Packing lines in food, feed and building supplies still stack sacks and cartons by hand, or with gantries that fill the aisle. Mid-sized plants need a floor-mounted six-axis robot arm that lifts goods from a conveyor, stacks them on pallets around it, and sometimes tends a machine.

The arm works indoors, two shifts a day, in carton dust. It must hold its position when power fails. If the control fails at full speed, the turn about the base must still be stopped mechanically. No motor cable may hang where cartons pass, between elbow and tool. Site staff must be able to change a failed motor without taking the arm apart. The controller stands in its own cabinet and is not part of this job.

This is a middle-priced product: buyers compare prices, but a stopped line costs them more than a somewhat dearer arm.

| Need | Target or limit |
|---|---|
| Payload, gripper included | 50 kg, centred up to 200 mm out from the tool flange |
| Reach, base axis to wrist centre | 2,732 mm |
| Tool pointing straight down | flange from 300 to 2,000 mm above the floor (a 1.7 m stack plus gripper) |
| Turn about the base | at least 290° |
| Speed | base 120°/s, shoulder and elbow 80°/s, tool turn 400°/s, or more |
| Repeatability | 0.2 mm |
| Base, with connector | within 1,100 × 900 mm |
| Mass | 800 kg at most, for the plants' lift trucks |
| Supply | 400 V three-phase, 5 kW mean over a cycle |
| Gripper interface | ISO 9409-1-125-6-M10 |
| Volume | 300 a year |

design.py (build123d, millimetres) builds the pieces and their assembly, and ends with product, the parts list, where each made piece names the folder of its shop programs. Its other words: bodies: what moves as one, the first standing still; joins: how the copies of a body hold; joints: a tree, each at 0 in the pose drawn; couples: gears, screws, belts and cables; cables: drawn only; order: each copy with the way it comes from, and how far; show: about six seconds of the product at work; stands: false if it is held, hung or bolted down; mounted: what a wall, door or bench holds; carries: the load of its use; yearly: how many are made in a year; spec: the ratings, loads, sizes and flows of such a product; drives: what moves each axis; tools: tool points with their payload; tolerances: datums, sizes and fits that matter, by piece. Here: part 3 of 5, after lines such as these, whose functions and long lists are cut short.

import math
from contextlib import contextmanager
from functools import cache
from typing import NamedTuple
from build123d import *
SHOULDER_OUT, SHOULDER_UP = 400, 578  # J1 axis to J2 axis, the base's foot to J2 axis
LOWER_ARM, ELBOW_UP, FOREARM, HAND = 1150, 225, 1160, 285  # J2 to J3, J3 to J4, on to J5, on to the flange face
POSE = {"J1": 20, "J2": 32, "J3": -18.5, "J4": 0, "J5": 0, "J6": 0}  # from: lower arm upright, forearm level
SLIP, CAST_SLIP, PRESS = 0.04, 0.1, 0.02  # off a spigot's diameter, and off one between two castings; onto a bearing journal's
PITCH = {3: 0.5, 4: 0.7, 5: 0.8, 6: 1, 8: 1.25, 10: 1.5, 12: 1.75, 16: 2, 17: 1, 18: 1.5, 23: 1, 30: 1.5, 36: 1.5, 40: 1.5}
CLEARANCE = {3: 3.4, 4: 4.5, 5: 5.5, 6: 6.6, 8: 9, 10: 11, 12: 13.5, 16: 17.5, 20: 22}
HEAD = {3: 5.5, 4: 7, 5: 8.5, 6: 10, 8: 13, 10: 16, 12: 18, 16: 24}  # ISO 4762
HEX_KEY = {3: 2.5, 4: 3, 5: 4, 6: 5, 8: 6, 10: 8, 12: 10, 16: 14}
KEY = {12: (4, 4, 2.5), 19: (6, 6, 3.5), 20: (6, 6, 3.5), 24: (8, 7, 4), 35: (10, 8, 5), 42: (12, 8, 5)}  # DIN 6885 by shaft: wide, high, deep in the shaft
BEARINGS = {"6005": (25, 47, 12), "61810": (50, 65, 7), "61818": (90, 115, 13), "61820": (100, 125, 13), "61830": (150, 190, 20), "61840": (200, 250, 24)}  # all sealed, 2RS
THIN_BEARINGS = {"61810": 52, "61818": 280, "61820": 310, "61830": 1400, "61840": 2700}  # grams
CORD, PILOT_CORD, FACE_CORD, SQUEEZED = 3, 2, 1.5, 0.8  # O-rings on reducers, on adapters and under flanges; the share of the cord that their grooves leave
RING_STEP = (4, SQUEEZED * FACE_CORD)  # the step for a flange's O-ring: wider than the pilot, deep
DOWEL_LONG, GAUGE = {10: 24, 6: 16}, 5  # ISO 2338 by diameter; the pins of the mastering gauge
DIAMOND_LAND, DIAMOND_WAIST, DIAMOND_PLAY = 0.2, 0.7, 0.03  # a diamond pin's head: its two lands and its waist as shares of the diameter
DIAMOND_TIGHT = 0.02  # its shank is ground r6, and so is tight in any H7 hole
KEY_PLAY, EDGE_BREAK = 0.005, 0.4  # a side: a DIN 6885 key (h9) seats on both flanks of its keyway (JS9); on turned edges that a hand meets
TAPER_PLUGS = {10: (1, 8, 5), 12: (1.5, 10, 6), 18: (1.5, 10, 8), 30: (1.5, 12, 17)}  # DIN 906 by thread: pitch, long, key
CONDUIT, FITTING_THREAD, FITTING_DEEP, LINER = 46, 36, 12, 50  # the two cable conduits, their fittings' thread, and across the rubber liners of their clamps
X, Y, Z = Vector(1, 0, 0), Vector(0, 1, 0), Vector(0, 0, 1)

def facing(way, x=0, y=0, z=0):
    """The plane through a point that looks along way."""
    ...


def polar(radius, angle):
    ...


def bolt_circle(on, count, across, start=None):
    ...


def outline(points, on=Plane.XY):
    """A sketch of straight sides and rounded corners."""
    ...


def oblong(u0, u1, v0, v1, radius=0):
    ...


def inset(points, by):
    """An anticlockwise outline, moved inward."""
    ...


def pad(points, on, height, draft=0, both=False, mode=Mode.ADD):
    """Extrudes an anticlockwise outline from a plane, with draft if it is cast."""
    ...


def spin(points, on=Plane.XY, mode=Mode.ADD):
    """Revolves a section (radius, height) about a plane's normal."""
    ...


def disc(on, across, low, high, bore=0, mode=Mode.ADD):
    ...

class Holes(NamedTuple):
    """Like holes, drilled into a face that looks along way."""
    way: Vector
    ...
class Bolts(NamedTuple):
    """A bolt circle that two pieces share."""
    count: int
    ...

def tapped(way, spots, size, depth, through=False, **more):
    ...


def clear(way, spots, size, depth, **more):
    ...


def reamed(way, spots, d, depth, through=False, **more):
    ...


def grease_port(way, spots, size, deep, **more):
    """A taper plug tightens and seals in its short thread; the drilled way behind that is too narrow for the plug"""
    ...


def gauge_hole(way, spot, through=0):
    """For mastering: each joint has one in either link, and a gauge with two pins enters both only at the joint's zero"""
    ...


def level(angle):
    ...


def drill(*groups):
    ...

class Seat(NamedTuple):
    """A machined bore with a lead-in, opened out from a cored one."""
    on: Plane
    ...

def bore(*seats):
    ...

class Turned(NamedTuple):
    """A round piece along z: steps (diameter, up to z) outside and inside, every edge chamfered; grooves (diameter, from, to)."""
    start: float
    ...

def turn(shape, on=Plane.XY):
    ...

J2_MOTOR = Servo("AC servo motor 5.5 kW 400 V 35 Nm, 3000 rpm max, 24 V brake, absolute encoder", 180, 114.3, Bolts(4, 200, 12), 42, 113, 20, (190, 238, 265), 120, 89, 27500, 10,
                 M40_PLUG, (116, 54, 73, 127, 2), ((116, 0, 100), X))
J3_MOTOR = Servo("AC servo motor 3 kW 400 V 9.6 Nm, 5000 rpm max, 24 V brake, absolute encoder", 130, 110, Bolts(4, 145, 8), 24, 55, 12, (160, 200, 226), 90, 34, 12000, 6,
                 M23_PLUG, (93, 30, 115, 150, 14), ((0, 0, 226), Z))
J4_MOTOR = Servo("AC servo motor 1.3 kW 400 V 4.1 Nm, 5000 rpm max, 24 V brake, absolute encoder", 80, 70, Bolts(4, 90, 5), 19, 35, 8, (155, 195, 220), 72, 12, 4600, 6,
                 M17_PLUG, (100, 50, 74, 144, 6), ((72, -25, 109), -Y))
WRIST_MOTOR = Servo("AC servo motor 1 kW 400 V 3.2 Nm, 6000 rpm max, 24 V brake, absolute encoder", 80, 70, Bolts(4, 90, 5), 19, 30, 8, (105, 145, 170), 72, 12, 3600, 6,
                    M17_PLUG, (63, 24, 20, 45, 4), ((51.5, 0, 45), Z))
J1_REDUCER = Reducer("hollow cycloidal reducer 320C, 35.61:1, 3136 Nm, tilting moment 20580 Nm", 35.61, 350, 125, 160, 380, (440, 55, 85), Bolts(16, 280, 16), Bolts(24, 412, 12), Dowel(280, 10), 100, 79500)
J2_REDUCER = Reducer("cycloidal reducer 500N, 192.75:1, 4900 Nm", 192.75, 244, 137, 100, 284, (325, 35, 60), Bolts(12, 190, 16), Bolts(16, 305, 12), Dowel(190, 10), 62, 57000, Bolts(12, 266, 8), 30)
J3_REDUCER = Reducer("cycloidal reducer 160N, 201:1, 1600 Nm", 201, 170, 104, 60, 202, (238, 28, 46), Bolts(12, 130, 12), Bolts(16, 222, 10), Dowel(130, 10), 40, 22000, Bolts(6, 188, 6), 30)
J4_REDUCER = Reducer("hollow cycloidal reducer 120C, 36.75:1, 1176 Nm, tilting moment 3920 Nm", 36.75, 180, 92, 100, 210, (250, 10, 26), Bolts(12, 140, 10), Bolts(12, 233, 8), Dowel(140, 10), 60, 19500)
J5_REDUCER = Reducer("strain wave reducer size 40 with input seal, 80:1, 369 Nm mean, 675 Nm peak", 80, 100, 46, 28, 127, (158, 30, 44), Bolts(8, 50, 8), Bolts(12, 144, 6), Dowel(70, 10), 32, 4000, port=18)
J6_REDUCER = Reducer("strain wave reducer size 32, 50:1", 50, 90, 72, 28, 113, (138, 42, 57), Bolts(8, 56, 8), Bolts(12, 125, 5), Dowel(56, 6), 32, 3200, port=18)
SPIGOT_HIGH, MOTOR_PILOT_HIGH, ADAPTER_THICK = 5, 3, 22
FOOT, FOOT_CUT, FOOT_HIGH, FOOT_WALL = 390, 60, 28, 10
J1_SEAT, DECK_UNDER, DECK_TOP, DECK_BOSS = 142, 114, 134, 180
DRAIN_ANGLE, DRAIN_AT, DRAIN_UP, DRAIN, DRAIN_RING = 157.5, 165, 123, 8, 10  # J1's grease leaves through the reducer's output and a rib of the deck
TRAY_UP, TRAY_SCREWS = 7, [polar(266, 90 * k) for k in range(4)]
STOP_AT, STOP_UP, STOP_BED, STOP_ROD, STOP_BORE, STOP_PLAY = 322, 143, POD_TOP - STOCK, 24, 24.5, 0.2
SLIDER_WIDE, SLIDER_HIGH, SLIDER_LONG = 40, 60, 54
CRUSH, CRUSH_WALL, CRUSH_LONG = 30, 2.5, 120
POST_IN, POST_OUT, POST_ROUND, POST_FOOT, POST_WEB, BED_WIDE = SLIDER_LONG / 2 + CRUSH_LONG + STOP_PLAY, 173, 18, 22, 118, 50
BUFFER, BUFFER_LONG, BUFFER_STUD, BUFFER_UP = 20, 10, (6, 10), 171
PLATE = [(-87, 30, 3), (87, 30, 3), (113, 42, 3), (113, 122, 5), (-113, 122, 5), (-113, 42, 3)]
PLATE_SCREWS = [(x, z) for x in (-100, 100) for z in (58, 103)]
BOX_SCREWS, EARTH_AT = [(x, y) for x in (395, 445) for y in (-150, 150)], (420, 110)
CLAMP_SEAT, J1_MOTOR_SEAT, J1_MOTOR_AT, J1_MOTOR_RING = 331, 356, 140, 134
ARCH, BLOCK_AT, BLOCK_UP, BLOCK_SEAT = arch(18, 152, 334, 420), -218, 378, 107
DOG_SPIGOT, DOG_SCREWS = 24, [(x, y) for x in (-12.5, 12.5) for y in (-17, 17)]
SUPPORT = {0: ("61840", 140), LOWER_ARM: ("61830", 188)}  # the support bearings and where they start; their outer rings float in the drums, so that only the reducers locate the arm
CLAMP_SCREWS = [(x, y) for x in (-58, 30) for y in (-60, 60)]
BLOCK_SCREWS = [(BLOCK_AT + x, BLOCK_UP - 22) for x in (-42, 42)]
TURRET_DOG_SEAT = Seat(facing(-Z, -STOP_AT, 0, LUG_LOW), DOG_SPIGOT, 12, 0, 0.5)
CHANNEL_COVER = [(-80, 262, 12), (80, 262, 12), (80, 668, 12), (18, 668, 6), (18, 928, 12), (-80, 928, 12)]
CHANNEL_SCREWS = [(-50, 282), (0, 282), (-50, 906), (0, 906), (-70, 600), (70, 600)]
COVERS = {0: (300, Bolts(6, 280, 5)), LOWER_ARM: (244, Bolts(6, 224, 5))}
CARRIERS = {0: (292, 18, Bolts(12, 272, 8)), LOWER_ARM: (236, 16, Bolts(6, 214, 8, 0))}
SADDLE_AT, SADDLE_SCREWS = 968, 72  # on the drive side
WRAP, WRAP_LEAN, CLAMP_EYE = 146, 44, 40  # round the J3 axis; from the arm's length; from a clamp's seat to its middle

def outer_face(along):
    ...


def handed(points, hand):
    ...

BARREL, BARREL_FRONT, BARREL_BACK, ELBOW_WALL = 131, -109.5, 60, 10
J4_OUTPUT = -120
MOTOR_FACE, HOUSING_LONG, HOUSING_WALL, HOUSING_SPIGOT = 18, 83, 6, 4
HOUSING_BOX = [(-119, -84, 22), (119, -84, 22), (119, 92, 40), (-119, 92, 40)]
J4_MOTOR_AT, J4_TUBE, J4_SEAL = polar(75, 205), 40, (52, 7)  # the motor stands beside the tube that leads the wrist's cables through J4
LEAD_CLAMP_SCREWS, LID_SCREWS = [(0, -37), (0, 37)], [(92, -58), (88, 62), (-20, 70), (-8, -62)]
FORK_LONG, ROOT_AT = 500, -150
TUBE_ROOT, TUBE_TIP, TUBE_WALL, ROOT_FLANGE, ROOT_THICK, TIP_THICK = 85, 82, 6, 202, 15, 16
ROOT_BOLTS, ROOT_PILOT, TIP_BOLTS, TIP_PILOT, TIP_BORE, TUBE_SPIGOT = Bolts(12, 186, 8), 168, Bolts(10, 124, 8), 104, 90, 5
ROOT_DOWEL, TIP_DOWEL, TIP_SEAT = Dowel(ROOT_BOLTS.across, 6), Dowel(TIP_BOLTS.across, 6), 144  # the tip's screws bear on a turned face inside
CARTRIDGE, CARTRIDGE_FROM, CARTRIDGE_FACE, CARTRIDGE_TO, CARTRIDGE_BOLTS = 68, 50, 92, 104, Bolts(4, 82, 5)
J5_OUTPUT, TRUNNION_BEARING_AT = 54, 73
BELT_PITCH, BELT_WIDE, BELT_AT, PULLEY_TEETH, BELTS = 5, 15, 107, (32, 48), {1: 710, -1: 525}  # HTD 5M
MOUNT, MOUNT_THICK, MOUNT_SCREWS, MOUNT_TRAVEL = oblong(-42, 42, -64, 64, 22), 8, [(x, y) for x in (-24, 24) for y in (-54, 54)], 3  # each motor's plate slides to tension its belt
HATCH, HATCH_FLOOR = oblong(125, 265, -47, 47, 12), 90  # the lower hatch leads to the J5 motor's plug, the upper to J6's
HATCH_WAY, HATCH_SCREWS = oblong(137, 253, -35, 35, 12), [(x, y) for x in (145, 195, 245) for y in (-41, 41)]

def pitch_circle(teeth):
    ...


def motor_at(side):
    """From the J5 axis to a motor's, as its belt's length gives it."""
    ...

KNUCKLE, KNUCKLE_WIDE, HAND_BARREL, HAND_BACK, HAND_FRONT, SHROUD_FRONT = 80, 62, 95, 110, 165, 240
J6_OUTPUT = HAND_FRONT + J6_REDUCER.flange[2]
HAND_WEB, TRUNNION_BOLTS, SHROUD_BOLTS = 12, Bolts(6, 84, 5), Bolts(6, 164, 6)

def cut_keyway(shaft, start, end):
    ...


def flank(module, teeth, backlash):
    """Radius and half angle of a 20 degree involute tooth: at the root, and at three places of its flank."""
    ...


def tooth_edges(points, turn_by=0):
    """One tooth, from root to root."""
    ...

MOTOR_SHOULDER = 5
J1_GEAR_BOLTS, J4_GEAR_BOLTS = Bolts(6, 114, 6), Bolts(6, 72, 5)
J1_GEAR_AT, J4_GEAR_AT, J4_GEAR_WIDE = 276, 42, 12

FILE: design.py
class Keyseat(NamedTuple):
    """DIN 6885 A, on a shaft's +x side."""
    shaft: int
    start: float
    long: float

    @property
    def floor(self):
        return self.shaft / 2 - KEY[self.shaft][2]

    def plan(self, play=0):
        half = KEY[self.shaft][0] / 2 - play
        return oblong(-half, half, self.start + play, self.start + self.long - play, half)


def turned_piece(shape, *holes, keyseats=()):
    with BuildPart() as piece:
        turn(shape)
        for seat in keyseats:
            pad(seat.plan(), Plane.YZ.offset(seat.floor), seat.shaft / 2, mode=Mode.SUBTRACT)
        drill(*holes)
    return piece.part


# Shafts, cartridge and trunnion are measured from the J5 axis, where the two mitre gears' axes cross.
MITRE = (1.5, 24, 7, 12, 26, 13, 31)  # module, teeth, face, bore, hub, bore from, back face
SHAFT_SEAL, SHAFT_SEAL_AT, SHAFT_END = (32, 47, 7), 39, BELT_AT + BELT_WIDE + 0.5
SHIM = MITRE[3], 18, 0.5  # a pack behind each mitre gear, chosen in steps of 0.05 from the measured depth, sets its cone's apex
# Each shaft's two bearings have C3 clearance. The end screw clamps their inner rings and a spacer against the collar; the outer rings slide, with end float at the housing's shoulders.
SPINDLE_BEARING, END_FLOAT = BEARINGS["6005"], 0.05
SPACER_AT, SPACER_TO = CARTRIDGE_FROM + SPINDLE_BEARING[2], CARTRIDGE_TO - SPINDLE_BEARING[2]
BEARING_SPACER = Turned(0, [(31, SPACER_TO - SPACER_AT)], [(SPINDLE_BEARING[0] + 0.1, SPACER_TO - SPACER_AT)], lead=0.3)
CROSS_SHAFT = Turned(MITRE[5], [(MITRE[3] - PRESS, MITRE[6] + SHIM[2]), (20, SHAFT_SEAL_AT - 3), (SHAFT_SEAL[0], CARTRIDGE_FROM), (SPINDLE_BEARING[0] + PRESS / 2, CARTRIDGE_TO - 0.5),
                                (20 - PRESS, SHAFT_END)], lead=0.3)  # the collar that a seal runs on is hardened and ground
MITRE_KEY, PULLEY_KEY = Keyseat(12, 15, 14), Keyseat(20, CARTRIDGE_TO + 1, 16)
SHAFT_END_TAP = tapped(Z, [(0, 0, SHAFT_END)], 6, 14)
CARTRIDGE_BORES = [(SPINDLE_BEARING[1] + SLIP / 2, SPACER_AT), (41, SPACER_TO - END_FLOAT), (SPINDLE_BEARING[1] + SLIP / 2, CARTRIDGE_TO)]
CARTRIDGE_BODY = Turned(CARTRIDGE_FROM, [(CARTRIDGE - SLIP, CARTRIDGE_FACE), (96, CARTRIDGE_FACE + 8), (60, CARTRIDGE_TO)], CARTRIDGE_BORES)
CARTRIDGE_HOLES = CARTRIDGE_BOLTS.clear(facing(Z, z=CARTRIDGE_FACE + 8), 8)
TRUNNION = Turned(SHAFT_SEAL_AT - 1, [(CARTRIDGE - SLIP, KNUCKLE_WIDE), (100 + PRESS, TRUNNION_BEARING_AT + 15), (107, CARTRIDGE_TO)], CARTRIDGE_BORES)
TRUNNION_HOLES = TRUNNION_BOLTS.clear(facing(Z, z=CARTRIDGE_TO), CARTRIDGE_TO - KNUCKLE_WIDE, counterbore=(10, 7))
# Each cable tube is fixed to its reducer's output, and keeps the leads from the gears and the grease.
CABLE_TUBE_BOLTS, CABLE_TUBE_AT, J4_TUBE_BOLTS, J4_TUBE_AT = Bolts(4, 115, 5), J1_SEAT - SPIGOT_HIGH, Bolts(4, 76, 5), J4_OUTPUT - SPIGOT_HIGH
CABLE_TUBE_LONG, J4_TUBE_LONG = CLAMP_SEAT + 2 - CABLE_TUBE_AT, BARREL_BACK + MOTOR_FACE + 1 - J4_TUBE_AT
CABLE_TUBE = Turned(-6, [(127, 0), (J1_REDUCER.bore - SLIP, 16), (75, CABLE_TUBE_LONG)], [(68, CABLE_TUBE_LONG)], [(J1_REDUCER.bore - 2 * SQUEEZED * CORD, 7, 11)], 1)
J4_CABLE_TUBE = Turned(-6, [(88, 0), (J4_REDUCER.bore - SLIP, 16), (J4_TUBE, J4_TUBE_LONG)], [(35, 70), (34, J4_TUBE_LONG)], [(J4_REDUCER.bore - 2 * SQUEEZED * CORD, 7, 11)], 0.8)
CABLE_TUBE_HOLES, J4_TUBE_HOLES = (bolts.clear(facing(-Z, z=-6), 6) for bolts in (CABLE_TUBE_BOLTS, J4_TUBE_BOLTS))
ADAPTER_PILOT, ADAPTER_GROOVE = 9.5, (-7.4, -4.8)
J2_ADAPTER, J3_ADAPTER = (Turned(-ADAPTER_PILOT, [(unit.carrier + 4 - SLIP, 0), (unit.body - 2, ADAPTER_THICK)], [(motor.pilot, ADAPTER_THICK - RING_STEP[1]), (motor.pilot + RING_STEP[0], ADAPTER_THICK)],
                                 [(unit.carrier + 4 - 2 * SQUEEZED * PILOT_CORD, *ADAPTER_GROOVE)], 0.3) for unit, motor in ((J2_REDUCER, J2_MOTOR), (J3_REDUCER, J3_MOTOR)))


def adapter_holes(unit, motor, depth):
    """For its own screws and the motor's; and the outlet for the grease that is pumped in at the reducer's output."""
    top, rim = facing(Z, z=ADAPTER_THICK), unit.body / 2 - 1
    return unit.rear_bolts.clear(top, ADAPTER_THICK), motor.bolts.tapped(top, depth, onward=2 * PITCH[motor.bolts.size]), grease_port(X, [(rim, 0, ADAPTER_THICK / 2)], 10, math.ceil(rim - motor.pilot / 2) + 2)


J2_ADAPTER_HOLES, J3_ADAPTER_HOLES = adapter_holes(J2_REDUCER, J2_MOTOR, 22.5), adapter_holes(J3_REDUCER, J3_MOTOR, 16)
CIRCLIPS = {200: (198, 208, 3), 150: (148.2, 156.2, 2.5)}  # by shaft: groove, across, thick


def carrier(along, shoulder, bores):
    """z runs inward from the arm side's outer face. With carrier and bearing out, the motor passes the openings that they leave."""
    (across, thick, _), (name, start) = CARRIERS[along], SUPPORT[along]
    (d, _, wide), clip_at = BEARINGS[name], outer_face(along) - start
    groove, _, clip = CIRCLIPS[d]
    return Turned(0, [(across, thick), (shoulder, clip_at - wide), (d + PRESS, clip_at), (d - SLIP, clip_at + 18)], list(zip(bores, (clip_at - wide - 8, clip_at + 18))), [(groove, clip_at, clip_at + clip + 0.1)])


def carrier_holes(along):
    _, thick, bolts = CARRIERS[along]
    return bolts.clear(facing(-Z), thick, counterbore=(15, 8.5)), COVERS[along][1].tapped(facing(-Z), 9)


J2_CARRIER, J3_CARRIER = carrier(0, 212, (194, 184)), carrier(LOWER_ARM, 160, (146, 136))
RING_THICK, ADAPTER_LONG = 25, J4_OUTPUT - ROOT_AT
J4_RING = Turned(0, [(2 * BARREL, RING_THICK)], [(J4_REDUCER.body + 0.1, 7.5), (ROOT_FLANGE + 2, RING_THICK)], lead=1)
J4_RING_HOLES = J4_REDUCER.case_bolts.clear(facing(Z, z=RING_THICK), RING_THICK, counterbore=(15, 4)), gauge_hole(-Y, (0, -BARREL, RING_THICK - 7))
FOREARM_ADAPTER = Turned(0, [(ROOT_FLANGE, ADAPTER_LONG)], [(J4_REDUCER.spigot, ADAPTER_LONG - 6), (ROOT_PILOT, ADAPTER_LONG)])
ADAPTER_FLOOR, ADAPTER_FACE = facing(Z, z=ADAPTER_LONG - 6), facing(Z, z=ADAPTER_LONG)
FOREARM_ADAPTER_HOLES = (J4_REDUCER.output_bolts.clear(ADAPTER_FLOOR, ADAPTER_LONG - 6, counterbore=(18, 11)), ROOT_BOLTS.tapped(ADAPTER_FACE, 21), J4_REDUCER.dowel.hole(ADAPTER_FLOOR, ADAPTER_LONG - 6),
                         ROOT_DOWEL.hole(ADAPTER_FACE), gauge_hole(-Y, (0, -ROOT_FLANGE / 2, ADAPTER_LONG - 7)))
SHROUD_LONG, SHROUD_FLOOR, J6_GAUGE = SHROUD_FRONT - HAND_FRONT, 55, level(-60)
SHROUD = Turned(0, [(2 * HAND_BARREL, SHROUD_LONG)], [(J6_REDUCER.flange[0] + 0.1, 14), (146, SHROUD_FLOOR), (179, SHROUD_LONG)], lead=1)
SHROUD_HOLES = SHROUD_BOLTS.clear(facing(Z, z=SHROUD_FLOOR), SHROUD_FLOOR, counterbore=(11, 7)), gauge_hole(J6_GAUGE, J6_GAUGE * HAND_BARREL + Z * (SHROUD_LONG - 7), 7)
FLANGE_LONG, FLANGE_FACE, FLANGE_NECK, FLANGE_RECESS, FLANGE_FLOOR, TOOL_BOLTS = HAND - J6_OUTPUT, 160, (124, 9, 34), 80, 13, Bolts(6, 125, 10)  # ISO 9409-1-125-6-M10
TOOL_FLANGE = Turned(0, [(176, FLANGE_NECK[1]), (FLANGE_FACE, FLANGE_LONG)], [(J6_REDUCER.spigot, SPIGOT_HIGH + 1), (20, FLANGE_FLOOR), (FLANGE_RECESS, FLANGE_LONG)], [FLANGE_NECK], 1)
TOOL_FLANGE_HOLES = (J6_REDUCER.output_bolts.clear(facing(Z, z=FLANGE_FLOOR), FLANGE_FLOOR), TOOL_BOLTS.tapped(facing(Z, z=FLANGE_LONG), 16),
                     reamed(Z, [(TOOL_BOLTS.across / 2, 0, FLANGE_LONG)], 10, 12), J6_REDUCER.dowel.hole(facing(Z, z=FLANGE_FLOOR), FLANGE_FLOOR),
                     gauge_hole(J6_GAUGE, J6_GAUGE * FLANGE_FACE / 2 + Z * (FLANGE_NECK[2] + 8), (FLANGE_FACE - FLANGE_RECESS) / 2 + 0.5))


def make_cross_shaft():
    return turned_piece(CROSS_SHAFT, SHAFT_END_TAP, keyseats=(MITRE_KEY, PULLEY_KEY))


def make_bearing_spacer():
    return turned_piece(BEARING_SPACER)


def make_cartridge():
    return turned_piece(CARTRIDGE_BODY, CARTRIDGE_HOLES)


def make_trunnion():
    return turned_piece(TRUNNION, TRUNNION_HOLES)


def make_cable_tube():
    return turned_piece(CABLE_TUBE, CABLE_TUBE_HOLES)


def make_j4_cable_tube():
    return turned_piece(J4_CABLE_TUBE, J4_TUBE_HOLES)


def make_j2_adapter():
    return turned_piece(J2_ADAPTER, *J2_ADAPTER_HOLES)


def make_j3_adapter():
    return turned_piece(J3_ADAPTER, *J3_ADAPTER_HOLES)


def make_shoulder_carrier():
    return turned_piece(J2_CARRIER, *carrier_holes(0))


def make_elbow_carrier():
    return turned_piece(J3_CARRIER, *carrier_holes(LOWER_ARM))


def make_j4_ring():
    return turned_piece(J4_RING, *J4_RING_HOLES)


def make_forearm_adapter():
    return turned_piece(FOREARM_ADAPTER, *FOREARM_ADAPTER_HOLES)


def make_hand_shroud():
    return turned_piece(SHROUD, *SHROUD_HOLES)


def make_tool_flange():
    with BuildPart() as flange:
        turn(TOOL_FLANGE)
        chamfer(max(flange.edges().filter_by_position(Axis.Z, FLANGE_NECK[2] - 0.1, FLANGE_NECK[2] + 0.1).filter_by(GeomType.CIRCLE), key=lambda edge: edge.radius), EDGE_BREAK)
        drill(*TOOL_FLANGE_HOLES)
    return flange.part


# ---------------------------------------------------------------- milled pieces
DOG, DOG_HIGH = oblong(-22, 22, -28, 28, 6), 44
DOG_STEM = Turned(DOG_HIGH - 1, [(DOG_SPIGOT - SLIP, DOG_HIGH + TURRET_DOG_SEAT.depth - 1)])  # it takes the blow's shear, and the screws its moment
DOG_HOLES = clear(-Z, [(x, y, 0) for x, y in DOG_SCREWS], 8, DOG_HIGH, counterbore=(14, 9))
SLIDER_LOW = STOP_BED + STOP_PLAY - STOP_UP  # the bed under it keeps the slider upright
SLIDER_HOLES = Holes(Z, [Z * SLIDER_LONG / 2], STOP_BORE, SLIDER_LONG), *(tapped(Z * s, [(0, BUFFER_UP - STOP_UP, s * SLIDER_LONG / 2)], BUFFER_STUD[0], BUFFER_STUD[1] + 2) for s in (-1, 1))
ROD = Turned(STOP_PLAY - POST_OUT, [(STOP_ROD, POST_OUT - STOP_PLAY)], lead=1)  # its end screws tie the posts together
ROD_TAPS = [tapped(Z * s, [Z * s * ROD.end], 10, 30) for s in (-1, 1)]
LEAD_CLAMP, LEAD_CLAMP_HIGH, LEAD_GROMMET, WRIST_LEADS_AT = oblong(-26, 26, -45, 45, 16), 18, (36, 14), 6
LEAD_CLAMP_SEATS = Seat(facing(Z, z=LEAD_CLAMP_HIGH), LEAD_GROMMET[0], LEAD_CLAMP_HIGH, 0), Seat(facing(-Z), J4_TUBE + 4, 3, LEAD_GROMMET[0], 0)
LEAD_CLAMP_HOLES = clear(Z, [(x, y, LEAD_CLAMP_HIGH) for x, y in LEAD_CLAMP_SCREWS], 5, LEAD_CLAMP_HIGH, counterbore=(10, 6))
MOUNT_BORE = Seat(facing(-Z), WRIST_MOTOR.pilot, MOUNT_THICK, 0, 0.5)
MOUNT_TAPS = WRIST_MOTOR.bolts.tapped(facing(-Z), MOUNT_THICK, through=True)
MOUNT_SLOTS = [oblong(x - MOUNT_TRAVEL - 3, x + MOUNT_TRAVEL + 3, y - 3, y + 3, 3) for x, y in MOUNT_SCREWS]
BLOCK, BLOCK_THICK = [(-55, -43, 5), (55, -43, 5), (55, 37, 45), (-55, 37, 45)], 20
BLOCK_SOCKET = Seat(facing(Z, z=BLOCK_THICK), CONDUIT + 0.5, 12, 0, 0.8)
BLOCK_WAY = Seat(facing(Z, z=BLOCK_THICK - 12), CONDUIT - 6, BLOCK_THICK - 12, 0, 0)
BLOCK_TAPS = tapped(-Z, [(x - BLOCK_AT, z - BLOCK_UP, 0) for x, z in BLOCK_SCREWS], 6, 14)
BLOCK_GRUB = tapped(Y, [(0, BLOCK[2][1], BLOCK_THICK - BLOCK_SOCKET.depth / 2)], 6, BLOCK[2][1] - CONDUIT / 2 + 0.5, True)  # its screw clamps a sleeve in the conduit's end, which is left out
CLAMP, CLAMP_HIGH, GROMMET = oblong(-76, 46, -76, 76, 8), 30, 68
CLAMP_SEATS = Seat(facing(Z, z=CLAMP_HIGH), GROMMET, CLAMP_HIGH, 0), Seat(facing(-Z), 80, 4, GROMMET, 0)
CLAMP_HOLES = clear(Z, [(x, y, CLAMP_HIGH) for x, y in CLAMP_SCREWS], 6, CLAMP_HIGH, counterbore=(11, 9))


def make_stop_dog():
    with BuildPart() as dog:
        pad(DOG, Plane.XY, DOG_HIGH)
        turn(DOG_STEM)
        drill(DOG_HOLES)
    return dog.part


def make_stop_slider():
    with BuildPart() as slider:
        pad(oblong(-SLIDER_WIDE / 2, SLIDER_WIDE / 2, SLIDER_LOW, SLIDER_LOW + SLIDER_HIGH), Plane.XY, SLIDER_LONG / 2, both=True)
        drill(*SLIDER_HOLES)
    return slider.part


def make_stop_rod():
    return turned_piece(ROD, *ROD_TAPS)


def make_crush_tube():
    with BuildPart() as tube:
        disc(Plane.XY, CRUSH, 0, CRUSH_LONG, CRUSH - 2 * CRUSH_WALL)
    return tube.part

def make_motor_plate():
    with BuildPart() as plate:
        pad(MOUNT, Plane.XY, MOUNT_THICK)
        bore(MOUNT_BORE)
        for slot in MOUNT_SLOTS:
            pad(slot, Plane.XY, MOUNT_THICK, mode=Mode.SUBTRACT)
        drill(MOUNT_TAPS)
    return plate.part


def make_conduit_block():
    with BuildPart() as block:
        pad(BLOCK, Plane.XY, BLOCK_THICK)
        bore(BLOCK_SOCKET, BLOCK_WAY)
        drill(BLOCK_TAPS, BLOCK_GRUB)
    return block.part


def grommet_clamp(points, high, seats, holes):
    with BuildPart() as clamp:
        pad(points, Plane.XY, high)
        bore(*seats)
        drill(holes)
    return clamp.part


def make_harness_clamp():
    return grommet_clamp(CLAMP, CLAMP_HIGH, CLAMP_SEATS, CLAMP_HOLES)


def make_lead_clamp():
    return grommet_clamp(LEAD_CLAMP, LEAD_CLAMP_HIGH, LEAD_CLAMP_SEATS, LEAD_CLAMP_HOLES)


# ---------------------------------------------------------------- sheet pieces and the battery board
PLATE_THICK, SHEET, BEND = 3, 2, 2
BOARD, BOARD_THICK, BOARD_AT, BOARD_UP, BOARD_SCREWS = oblong(-35, 35, -23, 23, 3), 1.6, (-42, 76), 8, [(x, y) for x in (-30, 30) for y in (-18, 18)]
CELL, CELLS_AT, STRAP, STRAP_UP, STRAP_SCREWS = (14.5, 50.5), (42, 76), oblong(-30, 30, -10, 10, 4), 20, [(-23, 0), (23, 0)]
STRAP_TABS, STRAP_TAB_WIDE, STRAP_DROP, STANDOFF = CELL[1] / 2 + 0.5, 10, 12, 4.2  # two tabs shut the cells in
STRAP_HOLES = clear(Z, [(x, y, SHEET) for x, y in STRAP_SCREWS], 3, SHEET)
STANDOFF_SPOTS = [(BOARD_AT[0] + x, BOARD_AT[1] + y) for x, y in BOARD_SCREWS], [(CELLS_AT[0] + x, CELLS_AT[1] + y) for x, y in STRAP_SCREWS]
BOX_FRONT, BOX_BACK, BOX_WIDE, BOX_TOP, BOX_LIP, HOOD_WING = 347, 493, 182, 153, 20, 292
BOX_END, BOX_OUT = oblong(BOX_FRONT, BOX_BACK, FOOT_HIGH, BOX_TOP, BEND + SHEET), BOX_WIDE + PLATE_THICK  # a plate is welded on each end, all round
HOOD_GASKET_THICK, HOOD_UNDER = 3, BOX_TOP + 2  # closed-cell EPDM; the hood's sides stand on the foot, and so limit its squeeze
HOOD_GASKET = oblong(BOX_FRONT + 2, BOX_BACK - 2, -BOX_OUT, BOX_OUT, 3), oblong(BOX_FRONT + BOX_LIP, BOX_BACK - BOX_LIP, 12 - BOX_OUT, BOX_OUT - 12, 6)
BOX_WAY, CONNECTOR_CUT, CONNECTOR_UP = oblong(-62, 62, 46, 111, 10), (112, 36), 84  # Han 24B cut-out
CONNECTOR_SCREWS = [(y, CONNECTOR_UP + z) for y in (-65, 65) for z in (-16, 16)]
HOOD_SCREWS = [(x, y) for x in (BOX_FRONT + 12, BOX_BACK - 12) for y in (-150, 0, 150)]
HOOD_WIDE = BOX_OUT + 2 * SHEET + 1
HOOD_SIDE = [(HOOD_WING, FOOT_HIGH, 2), (BOX_BACK + 2, FOOT_HIGH, 2), (BOX_BACK + 2, HOOD_UNDER - BEND), (BOX_FRONT - 2, HOOD_UNDER - BEND), (HOOD_WING, 74, 10)]
TRAY = [(*polar(282, 30 * k), 20) for k in range(12)]  # under the base; the leads' loop slides on it
DOUBLER, DOUBLER_THICK = [(352, 134, 9), (452, 28, 12), (472, 50, 10), (472, 134, 9)], 2
HATCH_LID, HATCH_GASKET_THICK = inset(HATCH, 0.5), 1.5
HATCH_HOLES = clear(Z, [(x, y, PLATE_THICK) for x, y in HATCH_SCREWS], 3, PLATE_THICK, countersink=6.9)
J4_LEAD_AT, LID_HOLE = (46, J4_MOTOR_AT[1] + J4_MOTOR.socket[0][0]), 24  # the J4 motor's plug passes this hole in the lid


def motor_lid():
    """The lid slides in from above, under the terminal box, and its notch takes the J4 motor"""
    (left, low, small), (right, _, _), (_, top, large), _ = inset(HOUSING_BOX, 2)
    (x, y), half = J4_MOTOR_AT, J4_MOTOR.square / 2
    return [(left, low + 16, 3), (x - half, low + 16, 3), (x - half, y + half, J4_MOTOR.corner + 1), (x + half, y + half, J4_MOTOR.corner + 1), (x + half, low, 3), (right, low, small), (right, top, large), (left, top, large)]


def flat_piece(points, thick, *holes, window=None):
    with BuildPart() as piece:
        with BuildSketch():
            add(outline(points))
            if window:
                add(outline(window), mode=Mode.SUBTRACT)
            for d, spots in holes:
                with Locations(*spots):
                    Circle(d / 2, mode=Mode.SUBTRACT)
        extrude(amount=thick)
    return piece.part


def make_side_plate():
    return flat_piece(PLATE, PLATE_THICK, (CLEARANCE[6], PLATE_SCREWS))


def make_battery_plate():
    return flat_piece(PLATE, PLATE_THICK, (CLEARANCE[6], PLATE_SCREWS), (STANDOFF, sum(STANDOFF_SPOTS, [])))


def make_cell_strap():
    out, inner, low = BEND + SHEET, STRAP_TABS, -STRAP_DROP
    with BuildPart() as strap:
        pad([(-inner - SHEET, low), (-inner, low), (-inner, 0, BEND), (inner, 0, BEND), (inner, low), (inner + SHEET, low), (inner + SHEET, SHEET, out), (-inner - SHEET, SHEET, out)], Plane.YZ, STRAP_TAB_WIDE / 2, both=True)
        pad(STRAP, Plane.XY, SHEET)
        drill(STRAP_HOLES)
    return strap.part


def make_channel_cover():
    return flat_piece(CHANNEL_COVER, PLATE_THICK, (CLEARANCE[5], CHANNEL_SCREWS))


def make_loop_tray():
    return flat_piece(TRAY, PLATE_THICK, (CLEARANCE[5], TRAY_SCREWS))


def make_hood_doubler():
    return flat_piece(DOUBLER, DOUBLER_THICK)


def make_box_end():
    return flat_piece(BOX_END, PLATE_THICK)


def make_hood_gasket():
    return flat_piece(HOOD_GASKET[0], HOOD_GASKET_THICK, (CLEARANCE[4], HOOD_SCREWS), window=HOOD_GASKET[1])


def make_motor_lid():
    return flat_piece(motor_lid(), PLATE_THICK, (CLEARANCE[5], LID_SCREWS), (LID_HOLE, [J4_LEAD_AT]))


def make_hatch_lid():
    with BuildPart() as lid:
        pad(HATCH_LID, Plane.XY, PLATE_THICK)
        drill(HATCH_HOLES)
    return lid.part


def make_hatch_gasket():
    return flat_piece(HATCH_LID, HATCH_GASKET_THICK, (CLEARANCE[3], HATCH_SCREWS), window=HATCH_WAY)


def make_battery_board():
    return flat_piece(BOARD, BOARD_THICK, (3.2, BOARD_SCREWS))


CLINCH = 5.4  # the hole for an M4 self-clinching nut
BOX_NUTS = Holes(-Z, [Vector(x, y, BOX_TOP - SHEET) for x, y in HOOD_SCREWS], CLINCH, SHEET), Holes(-X, [Vector(BOX_BACK - SHEET, y, z) for y, z in CONNECTOR_SCREWS], CLINCH, SHEET)
BOX_HOLES, EARTH_HOLE = (clear(Z, [(x, y, FOOT_HIGH + SHEET) for x, y in spots], 6, SHEET) for spots in (BOX_SCREWS, [EARTH_AT]))
HOOD_HOLES = clear(Z, [(x, y, HOOD_UNDER + SHEET) for x, y in HOOD_SCREWS], 4, SHEET)


def make_connector_box():
    out, low, top, lips = BEND + SHEET, FOOT_HIGH, BOX_TOP, (BOX_FRONT + BOX_LIP, BOX_BACK - BOX_LIP)
    with BuildPart() as box:
        pad([(lips[0], top), (BOX_FRONT, top, out), (BOX_FRONT, low, out), (BOX_BACK, low, out), (BOX_BACK, top, out), (lips[1], top), (lips[1], top - SHEET), (BOX_BACK - SHEET, top - SHEET, BEND),
             (BOX_BACK - SHEET, low + SHEET, BEND), (BOX_FRONT + SHEET, low + SHEET, BEND), (BOX_FRONT + SHEET, top - SHEET, BEND), (lips[0], top - SHEET)], Plane.XZ, BOX_WIDE, both=True)
        pad(BOX_WAY, Plane.YZ.offset(BOX_FRONT), SHEET, mode=Mode.SUBTRACT)
        wide, high = CONNECTOR_CUT
        pad(oblong(-wide / 2, wide / 2, CONNECTOR_UP - high / 2, CONNECTOR_UP + high / 2, 3), Plane.YZ.offset(BOX_BACK), -SHEET, mode=Mode.SUBTRACT)
        drill(BOX_HOLES, EARTH_HOLE, *BOX_NUTS)
    return box.part


def make_hood():
    out, inner, top, bent = BEND + SHEET, HOOD_WIDE - SHEET, HOOD_UNDER + SHEET, HOOD_UNDER - BEND
    with BuildPart() as hood:
        pad([(-HOOD_WIDE, bent), (-inner, bent), (-inner, HOOD_UNDER, BEND), (inner, HOOD_UNDER, BEND), (inner, bent), (HOOD_WIDE, bent), (HOOD_WIDE, top, out), (-HOOD_WIDE, top, out)], Plane.YZ.offset(BOX_FRONT - 2), BOX_BACK - BOX_FRONT + 4)
        for s in (-1, 1):
            pad(HOOD_SIDE, Plane.XZ.offset(s * inner), s * SHEET)
        drill(HOOD_HOLES)
    return hood.part


# ---------------------------------------------------------------- bought parts
BUTTON = {3: (5.7, 1.65), 4: (7.6, 2.2), 5: (9.5, 2.75), 6: (10.5, 3.3)}  # ISO 7380


def socketed(section, top, deep, key):
    with BuildPart() as piece:
        spin(section)
        with BuildSketch(facing(Z, z=top)):
            RegularPolygon(key / 2, 6, major_radius=False)
        extrude(amount=-deep, mode=Mode.SUBTRACT)
    return piece.part


def shank(size, length):
    lead = min(0.12 * size, 0.6)
    return [(0, -length), (size / 2 - lead, -length), (size / 2, lead - length)]


def cap_screw(size, length):
    r = HEAD[size] / 2
    return socketed([*shank(size, length), (size / 2, 0), (r, 0), (r, 0.9 * size), (r - 0.09 * size, size), (0, size)], size, 0.55 * size, HEX_KEY[size])


def button_screw(size, length):
    r, high = BUTTON[size][0] / 2, BUTTON[size][1]
    return socketed([*shank(size, length), (size / 2, 0), (r, 0), (r, 0.15 * high), (0.9 * r, 0.42 * high), (0.4 * r, high), (0, high)], high, 0.6 * high, 0.6 * size)


def countersunk_screw(size, length):
    return socketed([*shank(size, length), (size / 2, -0.62 * size), (1.12 * size, 0), (0, 0)], 0, 0.44 * size, 0.6 * size)


def set_screw(size, length):
    return socketed([*shank(size, length), (size / 2, 0), (0, 0)], 0, 0.39 * length, size / 2)


def ring(bore_d, across, thick, lead=0):
    with BuildPart() as piece:
        turn(Turned(0, [(across, thick)], [(bore_d, thick)] if bore_d else [], lead=lead))
    return piece.part


def diamond_pin(d):
    """Its round half is pressed in. Its head is relieved along x, toward the pilot or the round dowel, and bears only across that line."""
    long, land, waist = DOWEL_LONG[d], DIAMOND_LAND * d / 2, DIAMOND_WAIST * d / 2
    with BuildPart() as pin:
        turn(Turned(0, [(d + DIAMOND_TIGHT, long / 2), (d - DIAMOND_PLAY, long)], lead=d / 10))
        for s in (-1, 1):
            pad(handed([(land, -d / 2), (d, -d / 2), (d, d / 2), (land, d / 2), (waist, 0)], s), facing(Z, z=long / 2), long / 2, mode=Mode.SUBTRACT)
    return pin.part


def bearing_ring(name, outer):
    d, across, wide = BEARINGS[name]
    split, race, play = d + 0.32 * (across - d), d + 0.75 * (across - d), 0.1 * outer
    track = [(split + play, 0.3 * wide - play / 2), (race + play, 0.7 * wide + play / 2)] * (name in THIN_BEARINGS) + [(split + play, wide)]
    with BuildPart() as piece:
        turn(Turned(0, [(across, wide)], track, lead=0.3) if outer else Turned(0, track, [(d, wide)], lead=0.3))
    return piece.part


def circlip(groove, across, thick):
    with BuildPart() as clip:
        disc(Plane.XY, across, 0, thick, groove)
        pad(oblong(0, across, -0.04 * groove, 0.04 * groove), Plane.XY, thick, mode=Mode.SUBTRACT)
    return clip.part


def grease_plug(size):
    """Its thread's taper of 1 in 16 is left out"""
    _, long, across = TAPER_PLUGS[size]
    return socketed([*shank(size, long), (size / 2, 0), (0, 0)], 0, long / 2, across)


def o_ring(bore_d, cord):
    with BuildPart() as piece:
        Torus((bore_d + cord) / 2, cord / 2)
    return piece.part


def key(seat):
    with BuildPart() as piece:
        pad(seat._replace(start=0).plan(KEY_PLAY), Plane.YZ.offset(seat.floor), KEY[seat.shaft][1])
    return piece.part


MITRE_SCREW = tapped(Y, [(0, MITRE[4] / 2, MITRE[6] - 4.5)], 4, (MITRE[4] - MITRE[3]) / 2 + 0.5, True)  # square to the key


def mitre_gear():
    """One of a stock pair, its cones meeting at the origin. Its ground spiral teeth are drawn straight"""
    module, teeth, face, bore_d, hub, front, back = MITRE
    pitch, half = module * teeth / 2, math.sqrt(0.5)
    toe, points = 1 - face * half / pitch, flank(module, teeth / half, 0.3)
    heel = Plane((0, 0, 2 * pitch), x_dir=(half, 0, -half), z_dir=(half, 0, half))
    root, rim = (heel.from_local_coords((points[0][0] + by, 0)) for by in (0.05, -1.5))
    edges = tooth_edges([(points[0][0] - 0.5, points[0][1]), *points[1:]])
    section = heel * Face(Wire([*edges, Edge.make_line(edges[-1] @ 1, edges[0] @ 0)]))
    recess = [(bore_d / 2, front), (bore_d / 2 + 3, front), (bore_d / 2 + 3, rim.Z * toe)] if front > rim.Z * toe else [(bore_d / 2, rim.Z * toe)]
    nose = hub / 2 - 0.5
    with BuildPart() as gear:
        spin([*recess, (rim.X * toe, rim.Z * toe), (root.X * toe, root.Z * toe), (root.X, root.Z), (rim.X, rim.Z), (hub / 2, rim.Z), (hub / 2, back - 1), (nose, back - 1), (nose, back), (bore_d / 2 + 0.5, back), (bore_d / 2, back - 0.5)])
        tooth = Solid.make_loft([section.outer_wire(), section.outer_wire().transform_geometry(Matrix([[toe, 0, 0, 0], [0, toe, 0, 0], [0, 0, toe, 0]]))], ruled=True)
        add([Rot(0, 0, k * 360 / teeth) * tooth for k in range(teeth)])
        cut_keyway(bore_d, 0, back)
        drill(MITRE_SCREW)
    return gear.part


PULLEY_HUB, PULLEY_END, BELT_CORD, BELT_BACK = 31, SHAFT_END + 1, 0.57, 1.7


def pulley_rim(teeth):
    return pitch_circle(teeth) / 2 - BELT_CORD


def pulley(teeth, shaft, start, flanged=False):
    """z is measured from the fork's middle."""
    rim, low, high = pulley_rim(teeth), BELT_AT - 0.5, BELT_AT + BELT_WIDE + 0.5
    with BuildPart() as wheel:
        disc(Plane.XY, 2 * rim, low, high)
        with BuildSketch(facing(Z, z=low)):
            with PolarLocations(rim - 0.6, teeth):
                Circle(1.6)
        extrude(amount=high - low, mode=Mode.SUBTRACT)
        disc(Plane.XY, PULLEY_HUB, start, PULLEY_END)
        for z in (low - 1, high) * flanged:
            disc(Plane.XY, 2 * rim + 6, z, z + 1)
        disc(Plane.XY, shaft + 0.01, start, PULLEY_END, mode=Mode.SUBTRACT)
        cut_keyway(shaft, start, PULLEY_END)
    return wheel.part


def belt(side):
    """Its back only, without the teeth"""
    (small, large), far = map(pulley_rim, PULLEY_TEETH), motor_at(side)
    lean = math.degrees(math.acos((large - small) / far))
    with BuildPart() as band:
        for by, mode in ((BELT_BACK, Mode.ADD), (0.02, Mode.SUBTRACT)):
            with BuildSketch(facing(Z, z=BELT_AT)):
                with BuildLine():
                    first = CenterArc((0, 0), large + by, lean, 360 - 2 * lean)
                    second = CenterArc((far, 0), small + by, -lean, 2 * lean)
                    Line(first @ 1, second @ 0)
                    Line(second @ 1, first @ 0)
                make_face()
            extrude(amount=BELT_WIDE, dir=Z, mode=mode)
    return band.part


def motor_keyseat(motor):
    return Keyseat(motor.shaft, 2 - motor.reach, motor.reach - MOTOR_SHOULDER - 5)


def motor_end_tap(motor):
    return tapped(-Z, [(0, 0, -motor.reach)], motor.end_screw, 3 * motor.end_screw)


def motor_socket(motor):
    spot, way = motor.socket
    return tapped(way, [spot], motor.plug.thread, 12)


def sockets_on(motor, part):
    return [motor_socket(motor)] * (motor.socket_on == part)


def motor_body(motor, low, high):
    half = motor.square / 2 - 1
    pad(oblong(-half, half, -half, half, motor.corner), facing(Z, z=low), high - low)
    for spot in bolt_circle(Plane.XY, 4, motor.bolts.across):
        disc(facing(Z, *spot), HEAD[motor.bolts.size] + 3, low, high, mode=Mode.SUBTRACT)


def motor_stator(motor):
    half, end = motor.square / 2, motor.ends[0]
    with BuildPart() as frame:
        motor_body(motor, motor.flange, end)
        pad(oblong(-half, half, -half, half, 0.19 * motor.square - 6), Plane.XY, motor.flange)
        disc(Plane.XY, motor.pilot - SLIP, -MOTOR_PILOT_HIGH, 0)
        out, wide, low, high, radius = motor.box
        for foot, top in ((half - 12, min(end, high)), (half - 1, high)):
            pad([(foot, -wide / 2), (out, -wide / 2, radius), (out, wide / 2, radius), (foot, wide / 2)], facing(Z, z=low), top - low)
        if motor.duct:
            pad(oblong(-half - 28, 10 - half, -26, 26, 14), facing(Z, z=motor.flange), end - motor.flange)
            pad(oblong(-half - 34, -half, -30, 30, 12), facing(Z, z=end), motor.ends[1] - end - 6)
        disc(Plane.XY, 0.56 * motor.square, motor.flange + 14, end - 16, mode=Mode.SUBTRACT)
        disc(Plane.XY, motor.shaft + 5.06, -MOTOR_PILOT_HIGH, end, mode=Mode.SUBTRACT)
        drill(motor.bolts.clear(facing(Z, z=motor.flange), motor.flange), *sockets_on(motor, "frame"))
    return frame.part


def motor_brake(motor):
    low, high = motor.ends[:2]
    with BuildPart() as brake:
        motor_body(motor, low, high)
        disc(Plane.XY, 0.7 * motor.square, low + 4, low + 10, mode=Mode.SUBTRACT)
        disc(Plane.XY, motor.shaft + 7, low, high, mode=Mode.SUBTRACT)
    return brake.part


def motor_encoder(motor):
    low, high = motor.ends[1:]
    r = motor.cap / 2
    with BuildPart() as cap:
        spin([(r - 4, low), (r, low), (r, high, 4), (0, high), (0, high - 14), (r - 4, high - 14)])
        drill(*sockets_on(motor, "encoder"))
    return cap.part


def motor_rotor(motor):
    frame_end, brake_end, _ = motor.ends
    seat, journal = motor_keyseat(motor), motor.shaft + 5
    with BuildPart() as rotor:
        turn(Turned(-motor.reach, [(motor.shaft - 0.01, -MOTOR_SHOULDER), (journal, motor.flange + 14.2), (0.56 * motor.square - 1.2, frame_end - 16.2), (journal, frame_end + 4.3), (0.7 * motor.square - 2, frame_end + 9.7),
                                   (journal, brake_end + 6), (0.6 * motor.cap, brake_end + 8)], lead=0.3))
        pad(seat.plan(KEY_PLAY), Plane.YZ.offset(seat.floor), KEY[motor.shaft][1])
        drill(motor_end_tap(motor))
    return rotor.part


def motor_plug(plug):
    with BuildPart() as piece:
        turn(Turned(-10, [(plug.thread, 0), (plug.across, 0.4 * plug.long), (plug.across - 3, plug.long)]))
    return piece.part


def seal_groove(unit):
    """The O-ring's groove on the case's pilot."""
    middle = unit.flange[1] - 7 if unit is J5_REDUCER else unit.flange[2] + 7
    return unit.body - 2 * SQUEEZED * CORD, middle - 2, middle + 2


def reducer_taps(unit):
    """In the output, and in the case's back."""
    size, nose = unit.output_bolts.size, facing(-Z, z=-SPIGOT_HIGH)
    output = [unit.output_bolts.tapped(facing(-Z), 2 * size + 2)]
    if unit in (J1_REDUCER, J4_REDUCER):
        output.append((CABLE_TUBE_BOLTS if unit is J1_REDUCER else J4_TUBE_BOLTS).tapped(nose, 13))
    if unit.port:
        output.append(tapped(-Z, [nose.origin], unit.port, 16, True))
    return output, [unit.rear_bolts.tapped(facing(Z, z=unit.length), 2 * unit.rear_bolts.size + 2)] if unit.rear_bolts else []


def case_seat(unit):
    """The side of the case's flange that lies on its link."""
    return facing(-Z, z=unit.flange[1]) if unit is J5_REDUCER else facing(Z, z=unit.flange[2])


def reducer_case(unit):
    across, low, high = unit.flange
    with BuildPart() as case:
        turn(Turned(3, [(unit.body - SLIP, low), (across, high), (unit.body - SLIP, unit.length)], [(unit.carrier + 0.08, 14), (unit.carrier + 8.08, 22), (unit.carrier + 0.08, unit.length)], [seal_groove(unit)]))
        if unit.rear_bolts:
            bore(Seat(facing(Z, z=unit.length), unit.carrier + 4, ADAPTER_PILOT + 0.5, 0, 1, slope=20))
        drill(unit.case_bolts.clear(facing(Z, z=high), high - low), unit.case_dowel.hole(case_seat(unit)), *reducer_taps(unit)[1])
    return case.part


def reducer_output(unit):
    end = unit.length - (ADAPTER_PILOT + 2.5 if unit.rear_bolts else 8)
    with BuildPart() as output:
        turn(Turned(-SPIGOT_HIGH, [(unit.spigot - SLIP, 0), (unit.carrier, 14.1), (unit.carrier + 8, 21.9), (unit.carrier, end)], [(unit.port or unit.bore, 24), (unit.bore + 8, 30), (unit.bore, end)]))
        if not unit.port:
            bore(Seat(facing(-Z, z=-SPIGOT_HIGH), unit.bore, 10, 0, 1.2, slope=20))
        if unit is J1_REDUCER:
            drill(Holes(-Z, [level(DRAIN_ANGLE) * DRAIN_AT], DRAIN, end))
        drill(*reducer_taps(unit)[0], unit.dowel.hole(facing(-Z)))
    return output.part


def input_holes(unit):
    gear_face = {J1_REDUCER: J1_GEAR_AT - J1_SEAT, J4_REDUCER: J4_GEAR_AT - J4_OUTPUT}
    if unit in gear_face:
        return [(J1_GEAR_BOLTS if unit is J1_REDUCER else J4_GEAR_BOLTS).tapped(facing(Z, z=gear_face[unit]), 12, through=True)]
    return [tapped(Z, [(0, 0, SHAFT_END - J5_OUTPUT)], 6, 14)] if unit is J5_REDUCER else []


def shaft_tip(unit, motor):
    """Where the motor's shaft ends in the reducer."""
    return unit.length + ADAPTER_THICK - motor.reach


J6_INPUT_WEB = 6  # under the screw that holds it on its shaft


def reducer_input(unit):
    """The input gear or wave generator, with what joins it to its drive."""
    stem = [(unit.bore + 7.9, 29.9)]
    journal, keyed = unit.bore - 0.06, None
    if unit in (J1_REDUCER, J4_REDUCER):
        face, (flange, spigot, way) = input_holes(unit)[0].spots[0].Z, (130, 96, 80) if unit is J1_REDUCER else (86, 54, J4_TUBE + 6)
        shape = Turned(24.1, [*stem, (journal, face - 12), (flange, face), (spigot - PRESS, face + 5)], [(way, face + 5)])
    elif unit is J5_REDUCER:
        shape = Turned(24.1, [*stem, (journal, CARTRIDGE_TO - J5_OUTPUT), (20 - PRESS, SHAFT_END - J5_OUTPUT)], lead=0.3)
    elif unit is J6_REDUCER:
        end = J6_OUTPUT - CARTRIDGE_TO
        shape, keyed = Turned(24.1, [*stem, (journal, end)], [(HEAD[6] + 3, end - 20 - J6_INPUT_WEB), (CLEARANCE[6], end - 20), (20.01, end)]), (20, end - 20)
    else:
        motor = J2_MOTOR if unit is J2_REDUCER else J3_MOTOR
        floor, end = shaft_tip(unit, motor), unit.length + ADAPTER_THICK - MOTOR_SHOULDER - 1
        shape, keyed = Turned(24.1, [*stem, (journal, end)], [(HEAD[motor.end_screw] + 3, floor - 14), (CLEARANCE[motor.end_screw], floor), (motor.shaft + 0.01, end)], lead=0.2), (motor.shaft, floor)
    with BuildPart() as piece:
        turn(shape)
        if keyed:
            cut_keyway(*keyed, shape.end)
        if unit is J5_REDUCER:
            pad(PULLEY_KEY.plan(KEY_PLAY), Plane.YZ.offset(PULLEY_KEY.floor).shift_origin((PULLEY_KEY.floor, 0, -J5_OUTPUT)), KEY[20][1])
        drill(*input_holes(unit))
    return piece.part


# Each motor has one cable: its diameter, and its angle in the bundle that rises through J1.
LEADS = {"J1": (15, 0), "J2": (15, 180), "J3": (12, 90), "J4": (9, 232), "J5": (9, 270), "J6": (9, 308)}
BUNDLE, FLATTENED, BATTERY_RUN = 20, 0.8, (3, 42, 76)


def box_run(axis):
    """A cable's diameter, and its y and z on the way through the duct to the connector."""
    d, angle = LEADS[axis]
    x, y = polar(BUNDLE, angle)
    return d, -y, CONNECTOR_UP - FLATTENED * x


def entry_grommet():
    with BuildPart() as piece:
        for by, start, long in ((-3, -1.5, 1.5), (-0.5, 0, SHEET), (-4, SHEET, 18)):
            pad(inset(BOX_WAY, by), Plane.YZ.offset(BOX_FRONT + start), long)
        for d, y, z in (*map(box_run, LEADS), BATTERY_RUN):
            disc(facing(X, BOX_FRONT, y, z), d, -2, SHEET + 19, mode=Mode.SUBTRACT)
    return piece.part


def grommet(across, high, holes):
    with BuildPart() as piece:
        turn(Turned(0, [(across + 1.2, high)], lead=1))
        for d, spot in holes:
            disc(facing(Z, *spot), d, 0, high, mode=Mode.SUBTRACT)
    return piece.part


def harness_grommet():
    return grommet(GROMMET, 22, [(d, polar(BUNDLE, angle)) for d, angle in LEADS.values()])


def lead_grommet():
    return grommet(*LEAD_GROMMET, [(LEADS["J5"][0], (0, s * WRIST_LEADS_AT)) for s in (-1, 1)])


def lid_grommet():
    with BuildPart() as piece:
        turn(Turned(-1.5, [(LID_HOLE + 2, 0), (LID_HOLE + 0.4, PLATE_THICK), (LID_HOLE + 6, PLATE_THICK + 2)], [(LEADS["J4"][0], PLATE_THICK + 2)], lead=0))
    return piece.part


def lip_seal(shaft, across, wide):
    with BuildPart() as seal:
        r = shaft / 2
        spin([(r - 0.2, 2), (r + 1.5, 0.5), (r + 3, 2), (r + 3, wide - 2.5), (across / 2 - 2, wide - 2.5), (across / 2 - 2, 0), (across / 2 - 0.5, 0), (across / 2 + 0.1, 1), (across / 2 + 0.1, wide), (r + 1, wide)])
    return seal.part


def buffer():
    with BuildPart() as piece:
        spin([*shank(*BUFFER_STUD), (BUFFER_STUD[0] / 2, 0), (BUFFER / 2, 0), (BUFFER / 2 - 1, BUFFER_LONG, 3), (0, BUFFER_LONG)])
    return piece.part


FITTING, FITTING_BORE, FITTING_LONG, FITTING_FLOOR = 56, 31, 24, 8


def conduit_fitting():
    """Its halves close round a finished harness; it is drawn whole"""
    socket = CONDUIT / 2 + 0.3
    with BuildPart() as fitting:
        disc(Plane.XY, FITTING_THREAD, -FITTING_DEEP, 0, FITTING_BORE)
        spin([(FITTING_BORE / 2, 0), (FITTING / 2, 0), (FITTING / 2, FITTING_LONG, 1.5), (socket, FITTING_LONG), (socket, FITTING_FLOOR), (FITTING_BORE / 2, FITTING_FLOOR)])
    return fitting.part


CLAMP_STUD, CLAMP_WIDE = (10, 10), 18


def conduit_clamp():
    """Its two halves are screwed together round the liner; it is drawn whole"""
    inner, stud = LINER / 2, CLAMP_STUD[0] / 2
    with BuildPart() as clamp:
        spin([*shank(*CLAMP_STUD), (stud, 4), (stud + 2, 4), (stud + 2, CLAMP_EYE - inner - 1.5), (0, CLAMP_EYE - inner - 1.5)])
        spin(oblong(inner, inner + 3, -CLAMP_WIDE / 2, CLAMP_WIDE / 2, 1), facing(X, z=CLAMP_EYE))
    return clamp.part


def conduit_liner():
    with BuildPart() as liner:
        disc(Plane.XY, LINER + 0.6, -CLAMP_WIDE / 2 - 2, CLAMP_WIDE / 2 + 2, CONDUIT)
    return liner.part


def hex_spacer():
    with BuildPart() as spacer:
        with BuildSketch():
            RegularPolygon(4, 6, major_radius=False)
        extrude(amount=LID_SPACER_TAP.spots[0].Z)
        spin([*shank(*LID_SPACER_STUD), (LID_SPACER_STUD[0] / 2, 0), (0, 0)])
        drill(LID_SPACER_TAP)
    return spacer.part


LID_SPACER_STUD, LID_SPACER_TAP = (5, 8), tapped(Z, [(0, 0, HOUSING_LONG - MOTOR_FACE)], 5, 12)
SADDLE_UP, SADDLE_THICK = LINER / 2, 2.5
SADDLE_HOLES = clear(Z, [(x * SADDLE_SCREWS / 2, 0, SADDLE_THICK) for x in (-1, 1)], 6, SADDLE_THICK)


def saddle():
    r, half = LINER / 2, SADDLE_SCREWS / 2 + 8
    out, top = r + SADDLE_THICK, SADDLE_UP + r
    with BuildPart() as piece:
        pad([(-half, 0), (-r, 0), (-r, top, r), (r, top, r), (r, 0), (half, 0), (half, SADDLE_THICK), (out, SADDLE_THICK), (out, top + SADDLE_THICK, out), (-out, top + SADDLE_THICK, out), (-out, SADDLE_THICK), (-half, SADDLE_THICK)], Plane.XZ, CLAMP_WIDE / 2, both=True)
        drill(SADDLE_HOLES)
    return piece.part


CONNECTOR_DEEP = 22
CONNECTOR_HOLES = clear(Z, [(y, z - CONNECTOR_UP, 4) for y, z in CONNECTOR_SCREWS], 4, 4)


def base_connector():
    wide, high = CONNECTOR_CUT
    with BuildPart() as piece:
        pad(oblong(-70, 70, -22, 22, 4), Plane.XY, 4)
        pad(oblong(-59, 59, -21, 21, 5), facing(Z, z=4), 23)
        pad(oblong(-55, 55, -17, 17, 3), facing(Z, z=15), 12, mode=Mode.SUBTRACT)
        pad(oblong(1 - wide / 2, wide / 2 - 1, 1 - high / 2, high / 2 - 1, 3), Plane.XY, -CONNECTOR_DEEP)
        pad(oblong(-42, 42, 21, 30, 3), facing(Z, z=12), 20)
        drill(CONNECTOR_HOLES)
    return piece.part


EARTH_WASHER, TERMINAL_THICK, TERMINAL_LONG, EARTH_WIRE = (6.4, 11, 0.7), 1, 22, 4.5


def ring_terminal():
    """Its barrel points to -y."""
    with BuildPart() as lug:
        pad(oblong(-2.5, 2.5, -TERMINAL_LONG, 0), Plane.XY, TERMINAL_THICK)
        disc(Plane.XY, 12, 0, TERMINAL_THICK)
        disc(facing(-Y, z=3.5), 6.5, TERMINAL_LONG - 10, TERMINAL_LONG)
        disc(Plane.XY, 6.4, 0, TERMINAL_THICK, mode=Mode.SUBTRACT)
    return lug.part


FOAM = 3.5


def foam_pad():
    return flat_piece(oblong(-16, 16, -9, 9, 1), FOAM)


def clinch_nut():
    with BuildPart() as nut:
        turn(Turned(-0.9, [(CLINCH, 0), (7.9, 2)], [(4, 2)], lead=0))
    return nut.part


# ---------------------------------------------------------------- where each copy sits, and the order of assembly
BASE = Location()
TURRET = Rot(0, 0, POSE["J1"])
ARM = TURRET * Pos(-SHOULDER_OUT, 0, SHOULDER_UP) * Rot(0, POSE["J2"], 0)
ELBOW = ARM * Pos(0, 0, LOWER_ARM) * Rot(0, POSE["J3"], 0)
WRIST = ELBOW * Pos(-FOREARM, 0, ELBOW_UP)
FLIP = Rot(180, 0, 0)
ORANGE, BLACK, GREY = "#e8701e paint", "#141414 paint", "#46474a paint"
COPIES, JOINS, ORDER, BOUGHT = {}, [], [[]], {}


def at(frame, plane):
    return frame * plane.location


def up(z):
    return Pos(0, 0, z)


def upright(side, x=0, y=0, z=0):
    """Looks out of the near (-1) or the far (1) side, with its y upward."""
    return Plane((x, side * y, z), x_dir=X * -side, z_dir=Y * side)


def point(frame, *place):
    return [round(c, 3) for c in (frame * Pos(*place)).position]


def heading(frame, way=Z):
    return [round(c, 6) for c in (frame * Pos(way)).position - frame.position]


def sit(name, body, *places):
    known = COPIES.setdefault(name, [])
    known += [(body, place) for place in places]
    return [f"{name}-{k + 1}" for k in range(len(known) - len(places), len(known))]


def bring(names, frame, travel):
    """A step of the order: along the frame's z, from the side that the sign of travel gives; or along a path in that frame."""
    if isinstance(travel, list):
        ORDER[-1].append({"put": names, "path": [heading(frame, Vector(move)) for move in travel]})
    else:
        ORDER[-1].append({"put": names, "from": heading(frame, Z * math.copysign(1, travel)), "travel": abs(travel)} if travel else {"put": names})


def fit(name, body, place, travel=0, **joins):
    copy, = sit(name, body, place)
    bring([copy], place, travel)
    JOINS.extend([copy, other, join] for join, other in joins.items())
    return copy


def fit_all(name, body, places, travel, **joins):
    names = sit(name, body, *places)
    bring(names, places[0], travel)
    JOINS.extend([copy, other, join] for copy in names for join, other in joins.items())
    return names


@contextmanager
def built_aside(name, frame, travel):
    ORDER.append([])
    yield
    ORDER[0].append({"group": name, "steps": ORDER.pop()})
    bring(["@" + name], frame, travel)


# Cap screws are class 12.9. Every screw goes in with medium threadlocker, and every taper plug with thread sealant
def screw(size, length, body, frame, holes, head="Cap", then=None, washer=False):
    name = f"{head} screw M{size}x{length}"
    standard = {"Cap": "ISO4762", "Button": "ISO7380", "Countersunk": "ISO10642", "Set": "ISO4026"}[head]
    BOUGHT[name] = {"bought": f"{standard} M{size}x{length}", "finish": ORANGE if head == "Countersunk" else "blackened steel"}
    raised_by = WASHERS[size][2] if washer else (2.24 * size - holes.countersink) / 2 if holes.countersink else 0
    for piece, by in [(f"Washer M{size}", 0)] * washer + [(name, raised_by)]:
        names = sit(piece, body, *(frame * seat * up(by) for seat in holes.seats()))
        bring(names, *((frame, [holes.way * (length + 2), then]) if then else (frame * holes.seats()[0], length + 2)))

def end_screw(size, length, body, place, washer=False):
    if washer:
        fit(f"End washer M{size}", body, place, 10)
    screw(size, length, body, place, clear(Z, [(0, 0, END_WASHERS[size][2] if washer else 0)], size, 0))


def fit_key(body, shaft, seat):
    fit(f"Key {seat.shaft}x{seat.long}", body, shaft * up(seat.start), [(8, 0, 0)])


def fit_dowel(body, frame, hole, into):
    long = DOWEL_LONG[hole.d]
    fit(f"Diamond pin {hole.d}x{long}", body, frame * hole.seats()[0] * up(-long / 2), long, press=into)


def fit_bearing(size, place, travel, shaft_body, housing_body, shaft=None, housing=None):
    rings = sit(f"Bearing {size} inner ring", shaft_body, place) + sit(f"Bearing {size} outer ring", housing_body, place)
    bring(rings, place, travel)
    JOINS.extend([ring, other, "press"] for ring, other in zip(rings, (shaft, housing)) if other)
    return rings


def fit_ring(across, cord, body, place, travel):
    name = f"O-ring {round(across)}x{cord:g}"
    BOUGHT[name] = {"bought": f"ORING {round(across)}x{cord:g}", "finish": "black rubber", "material": "rubber NBR"}
    fit(name, body, place, travel)


def fit_groove_ring(groove, cord, body, place, travel):
    across, low, high = groove
    fit_ring(across, cord, body, place * up((low + high) / 2), travel)


def fit_flange_ring(pilot, body, face):
    fit_ring(pilot, FACE_CORD, body, face * up(-RING_STEP[1] / 2), 10)


def fit_plug(axis, *path):
    """Back out of its socket, and on along a path in the motor's frame."""
    motor, (_, _, place, body) = MOTORS.get(axis, WRIST_MOTOR), ROTORS[axis]
    bring(sit(f"Motor plug {motor.plug.across}x{motor.plug.long}", body, place * motor_socket(motor).seats()[0]), place, [motor.socket[1] * 12, *path])


def fit_grease_plugs(body, frame, holes):
    fit_all(f"Grease plug M{holes.d}", body, [frame * seat for seat in holes.seats()], 15)
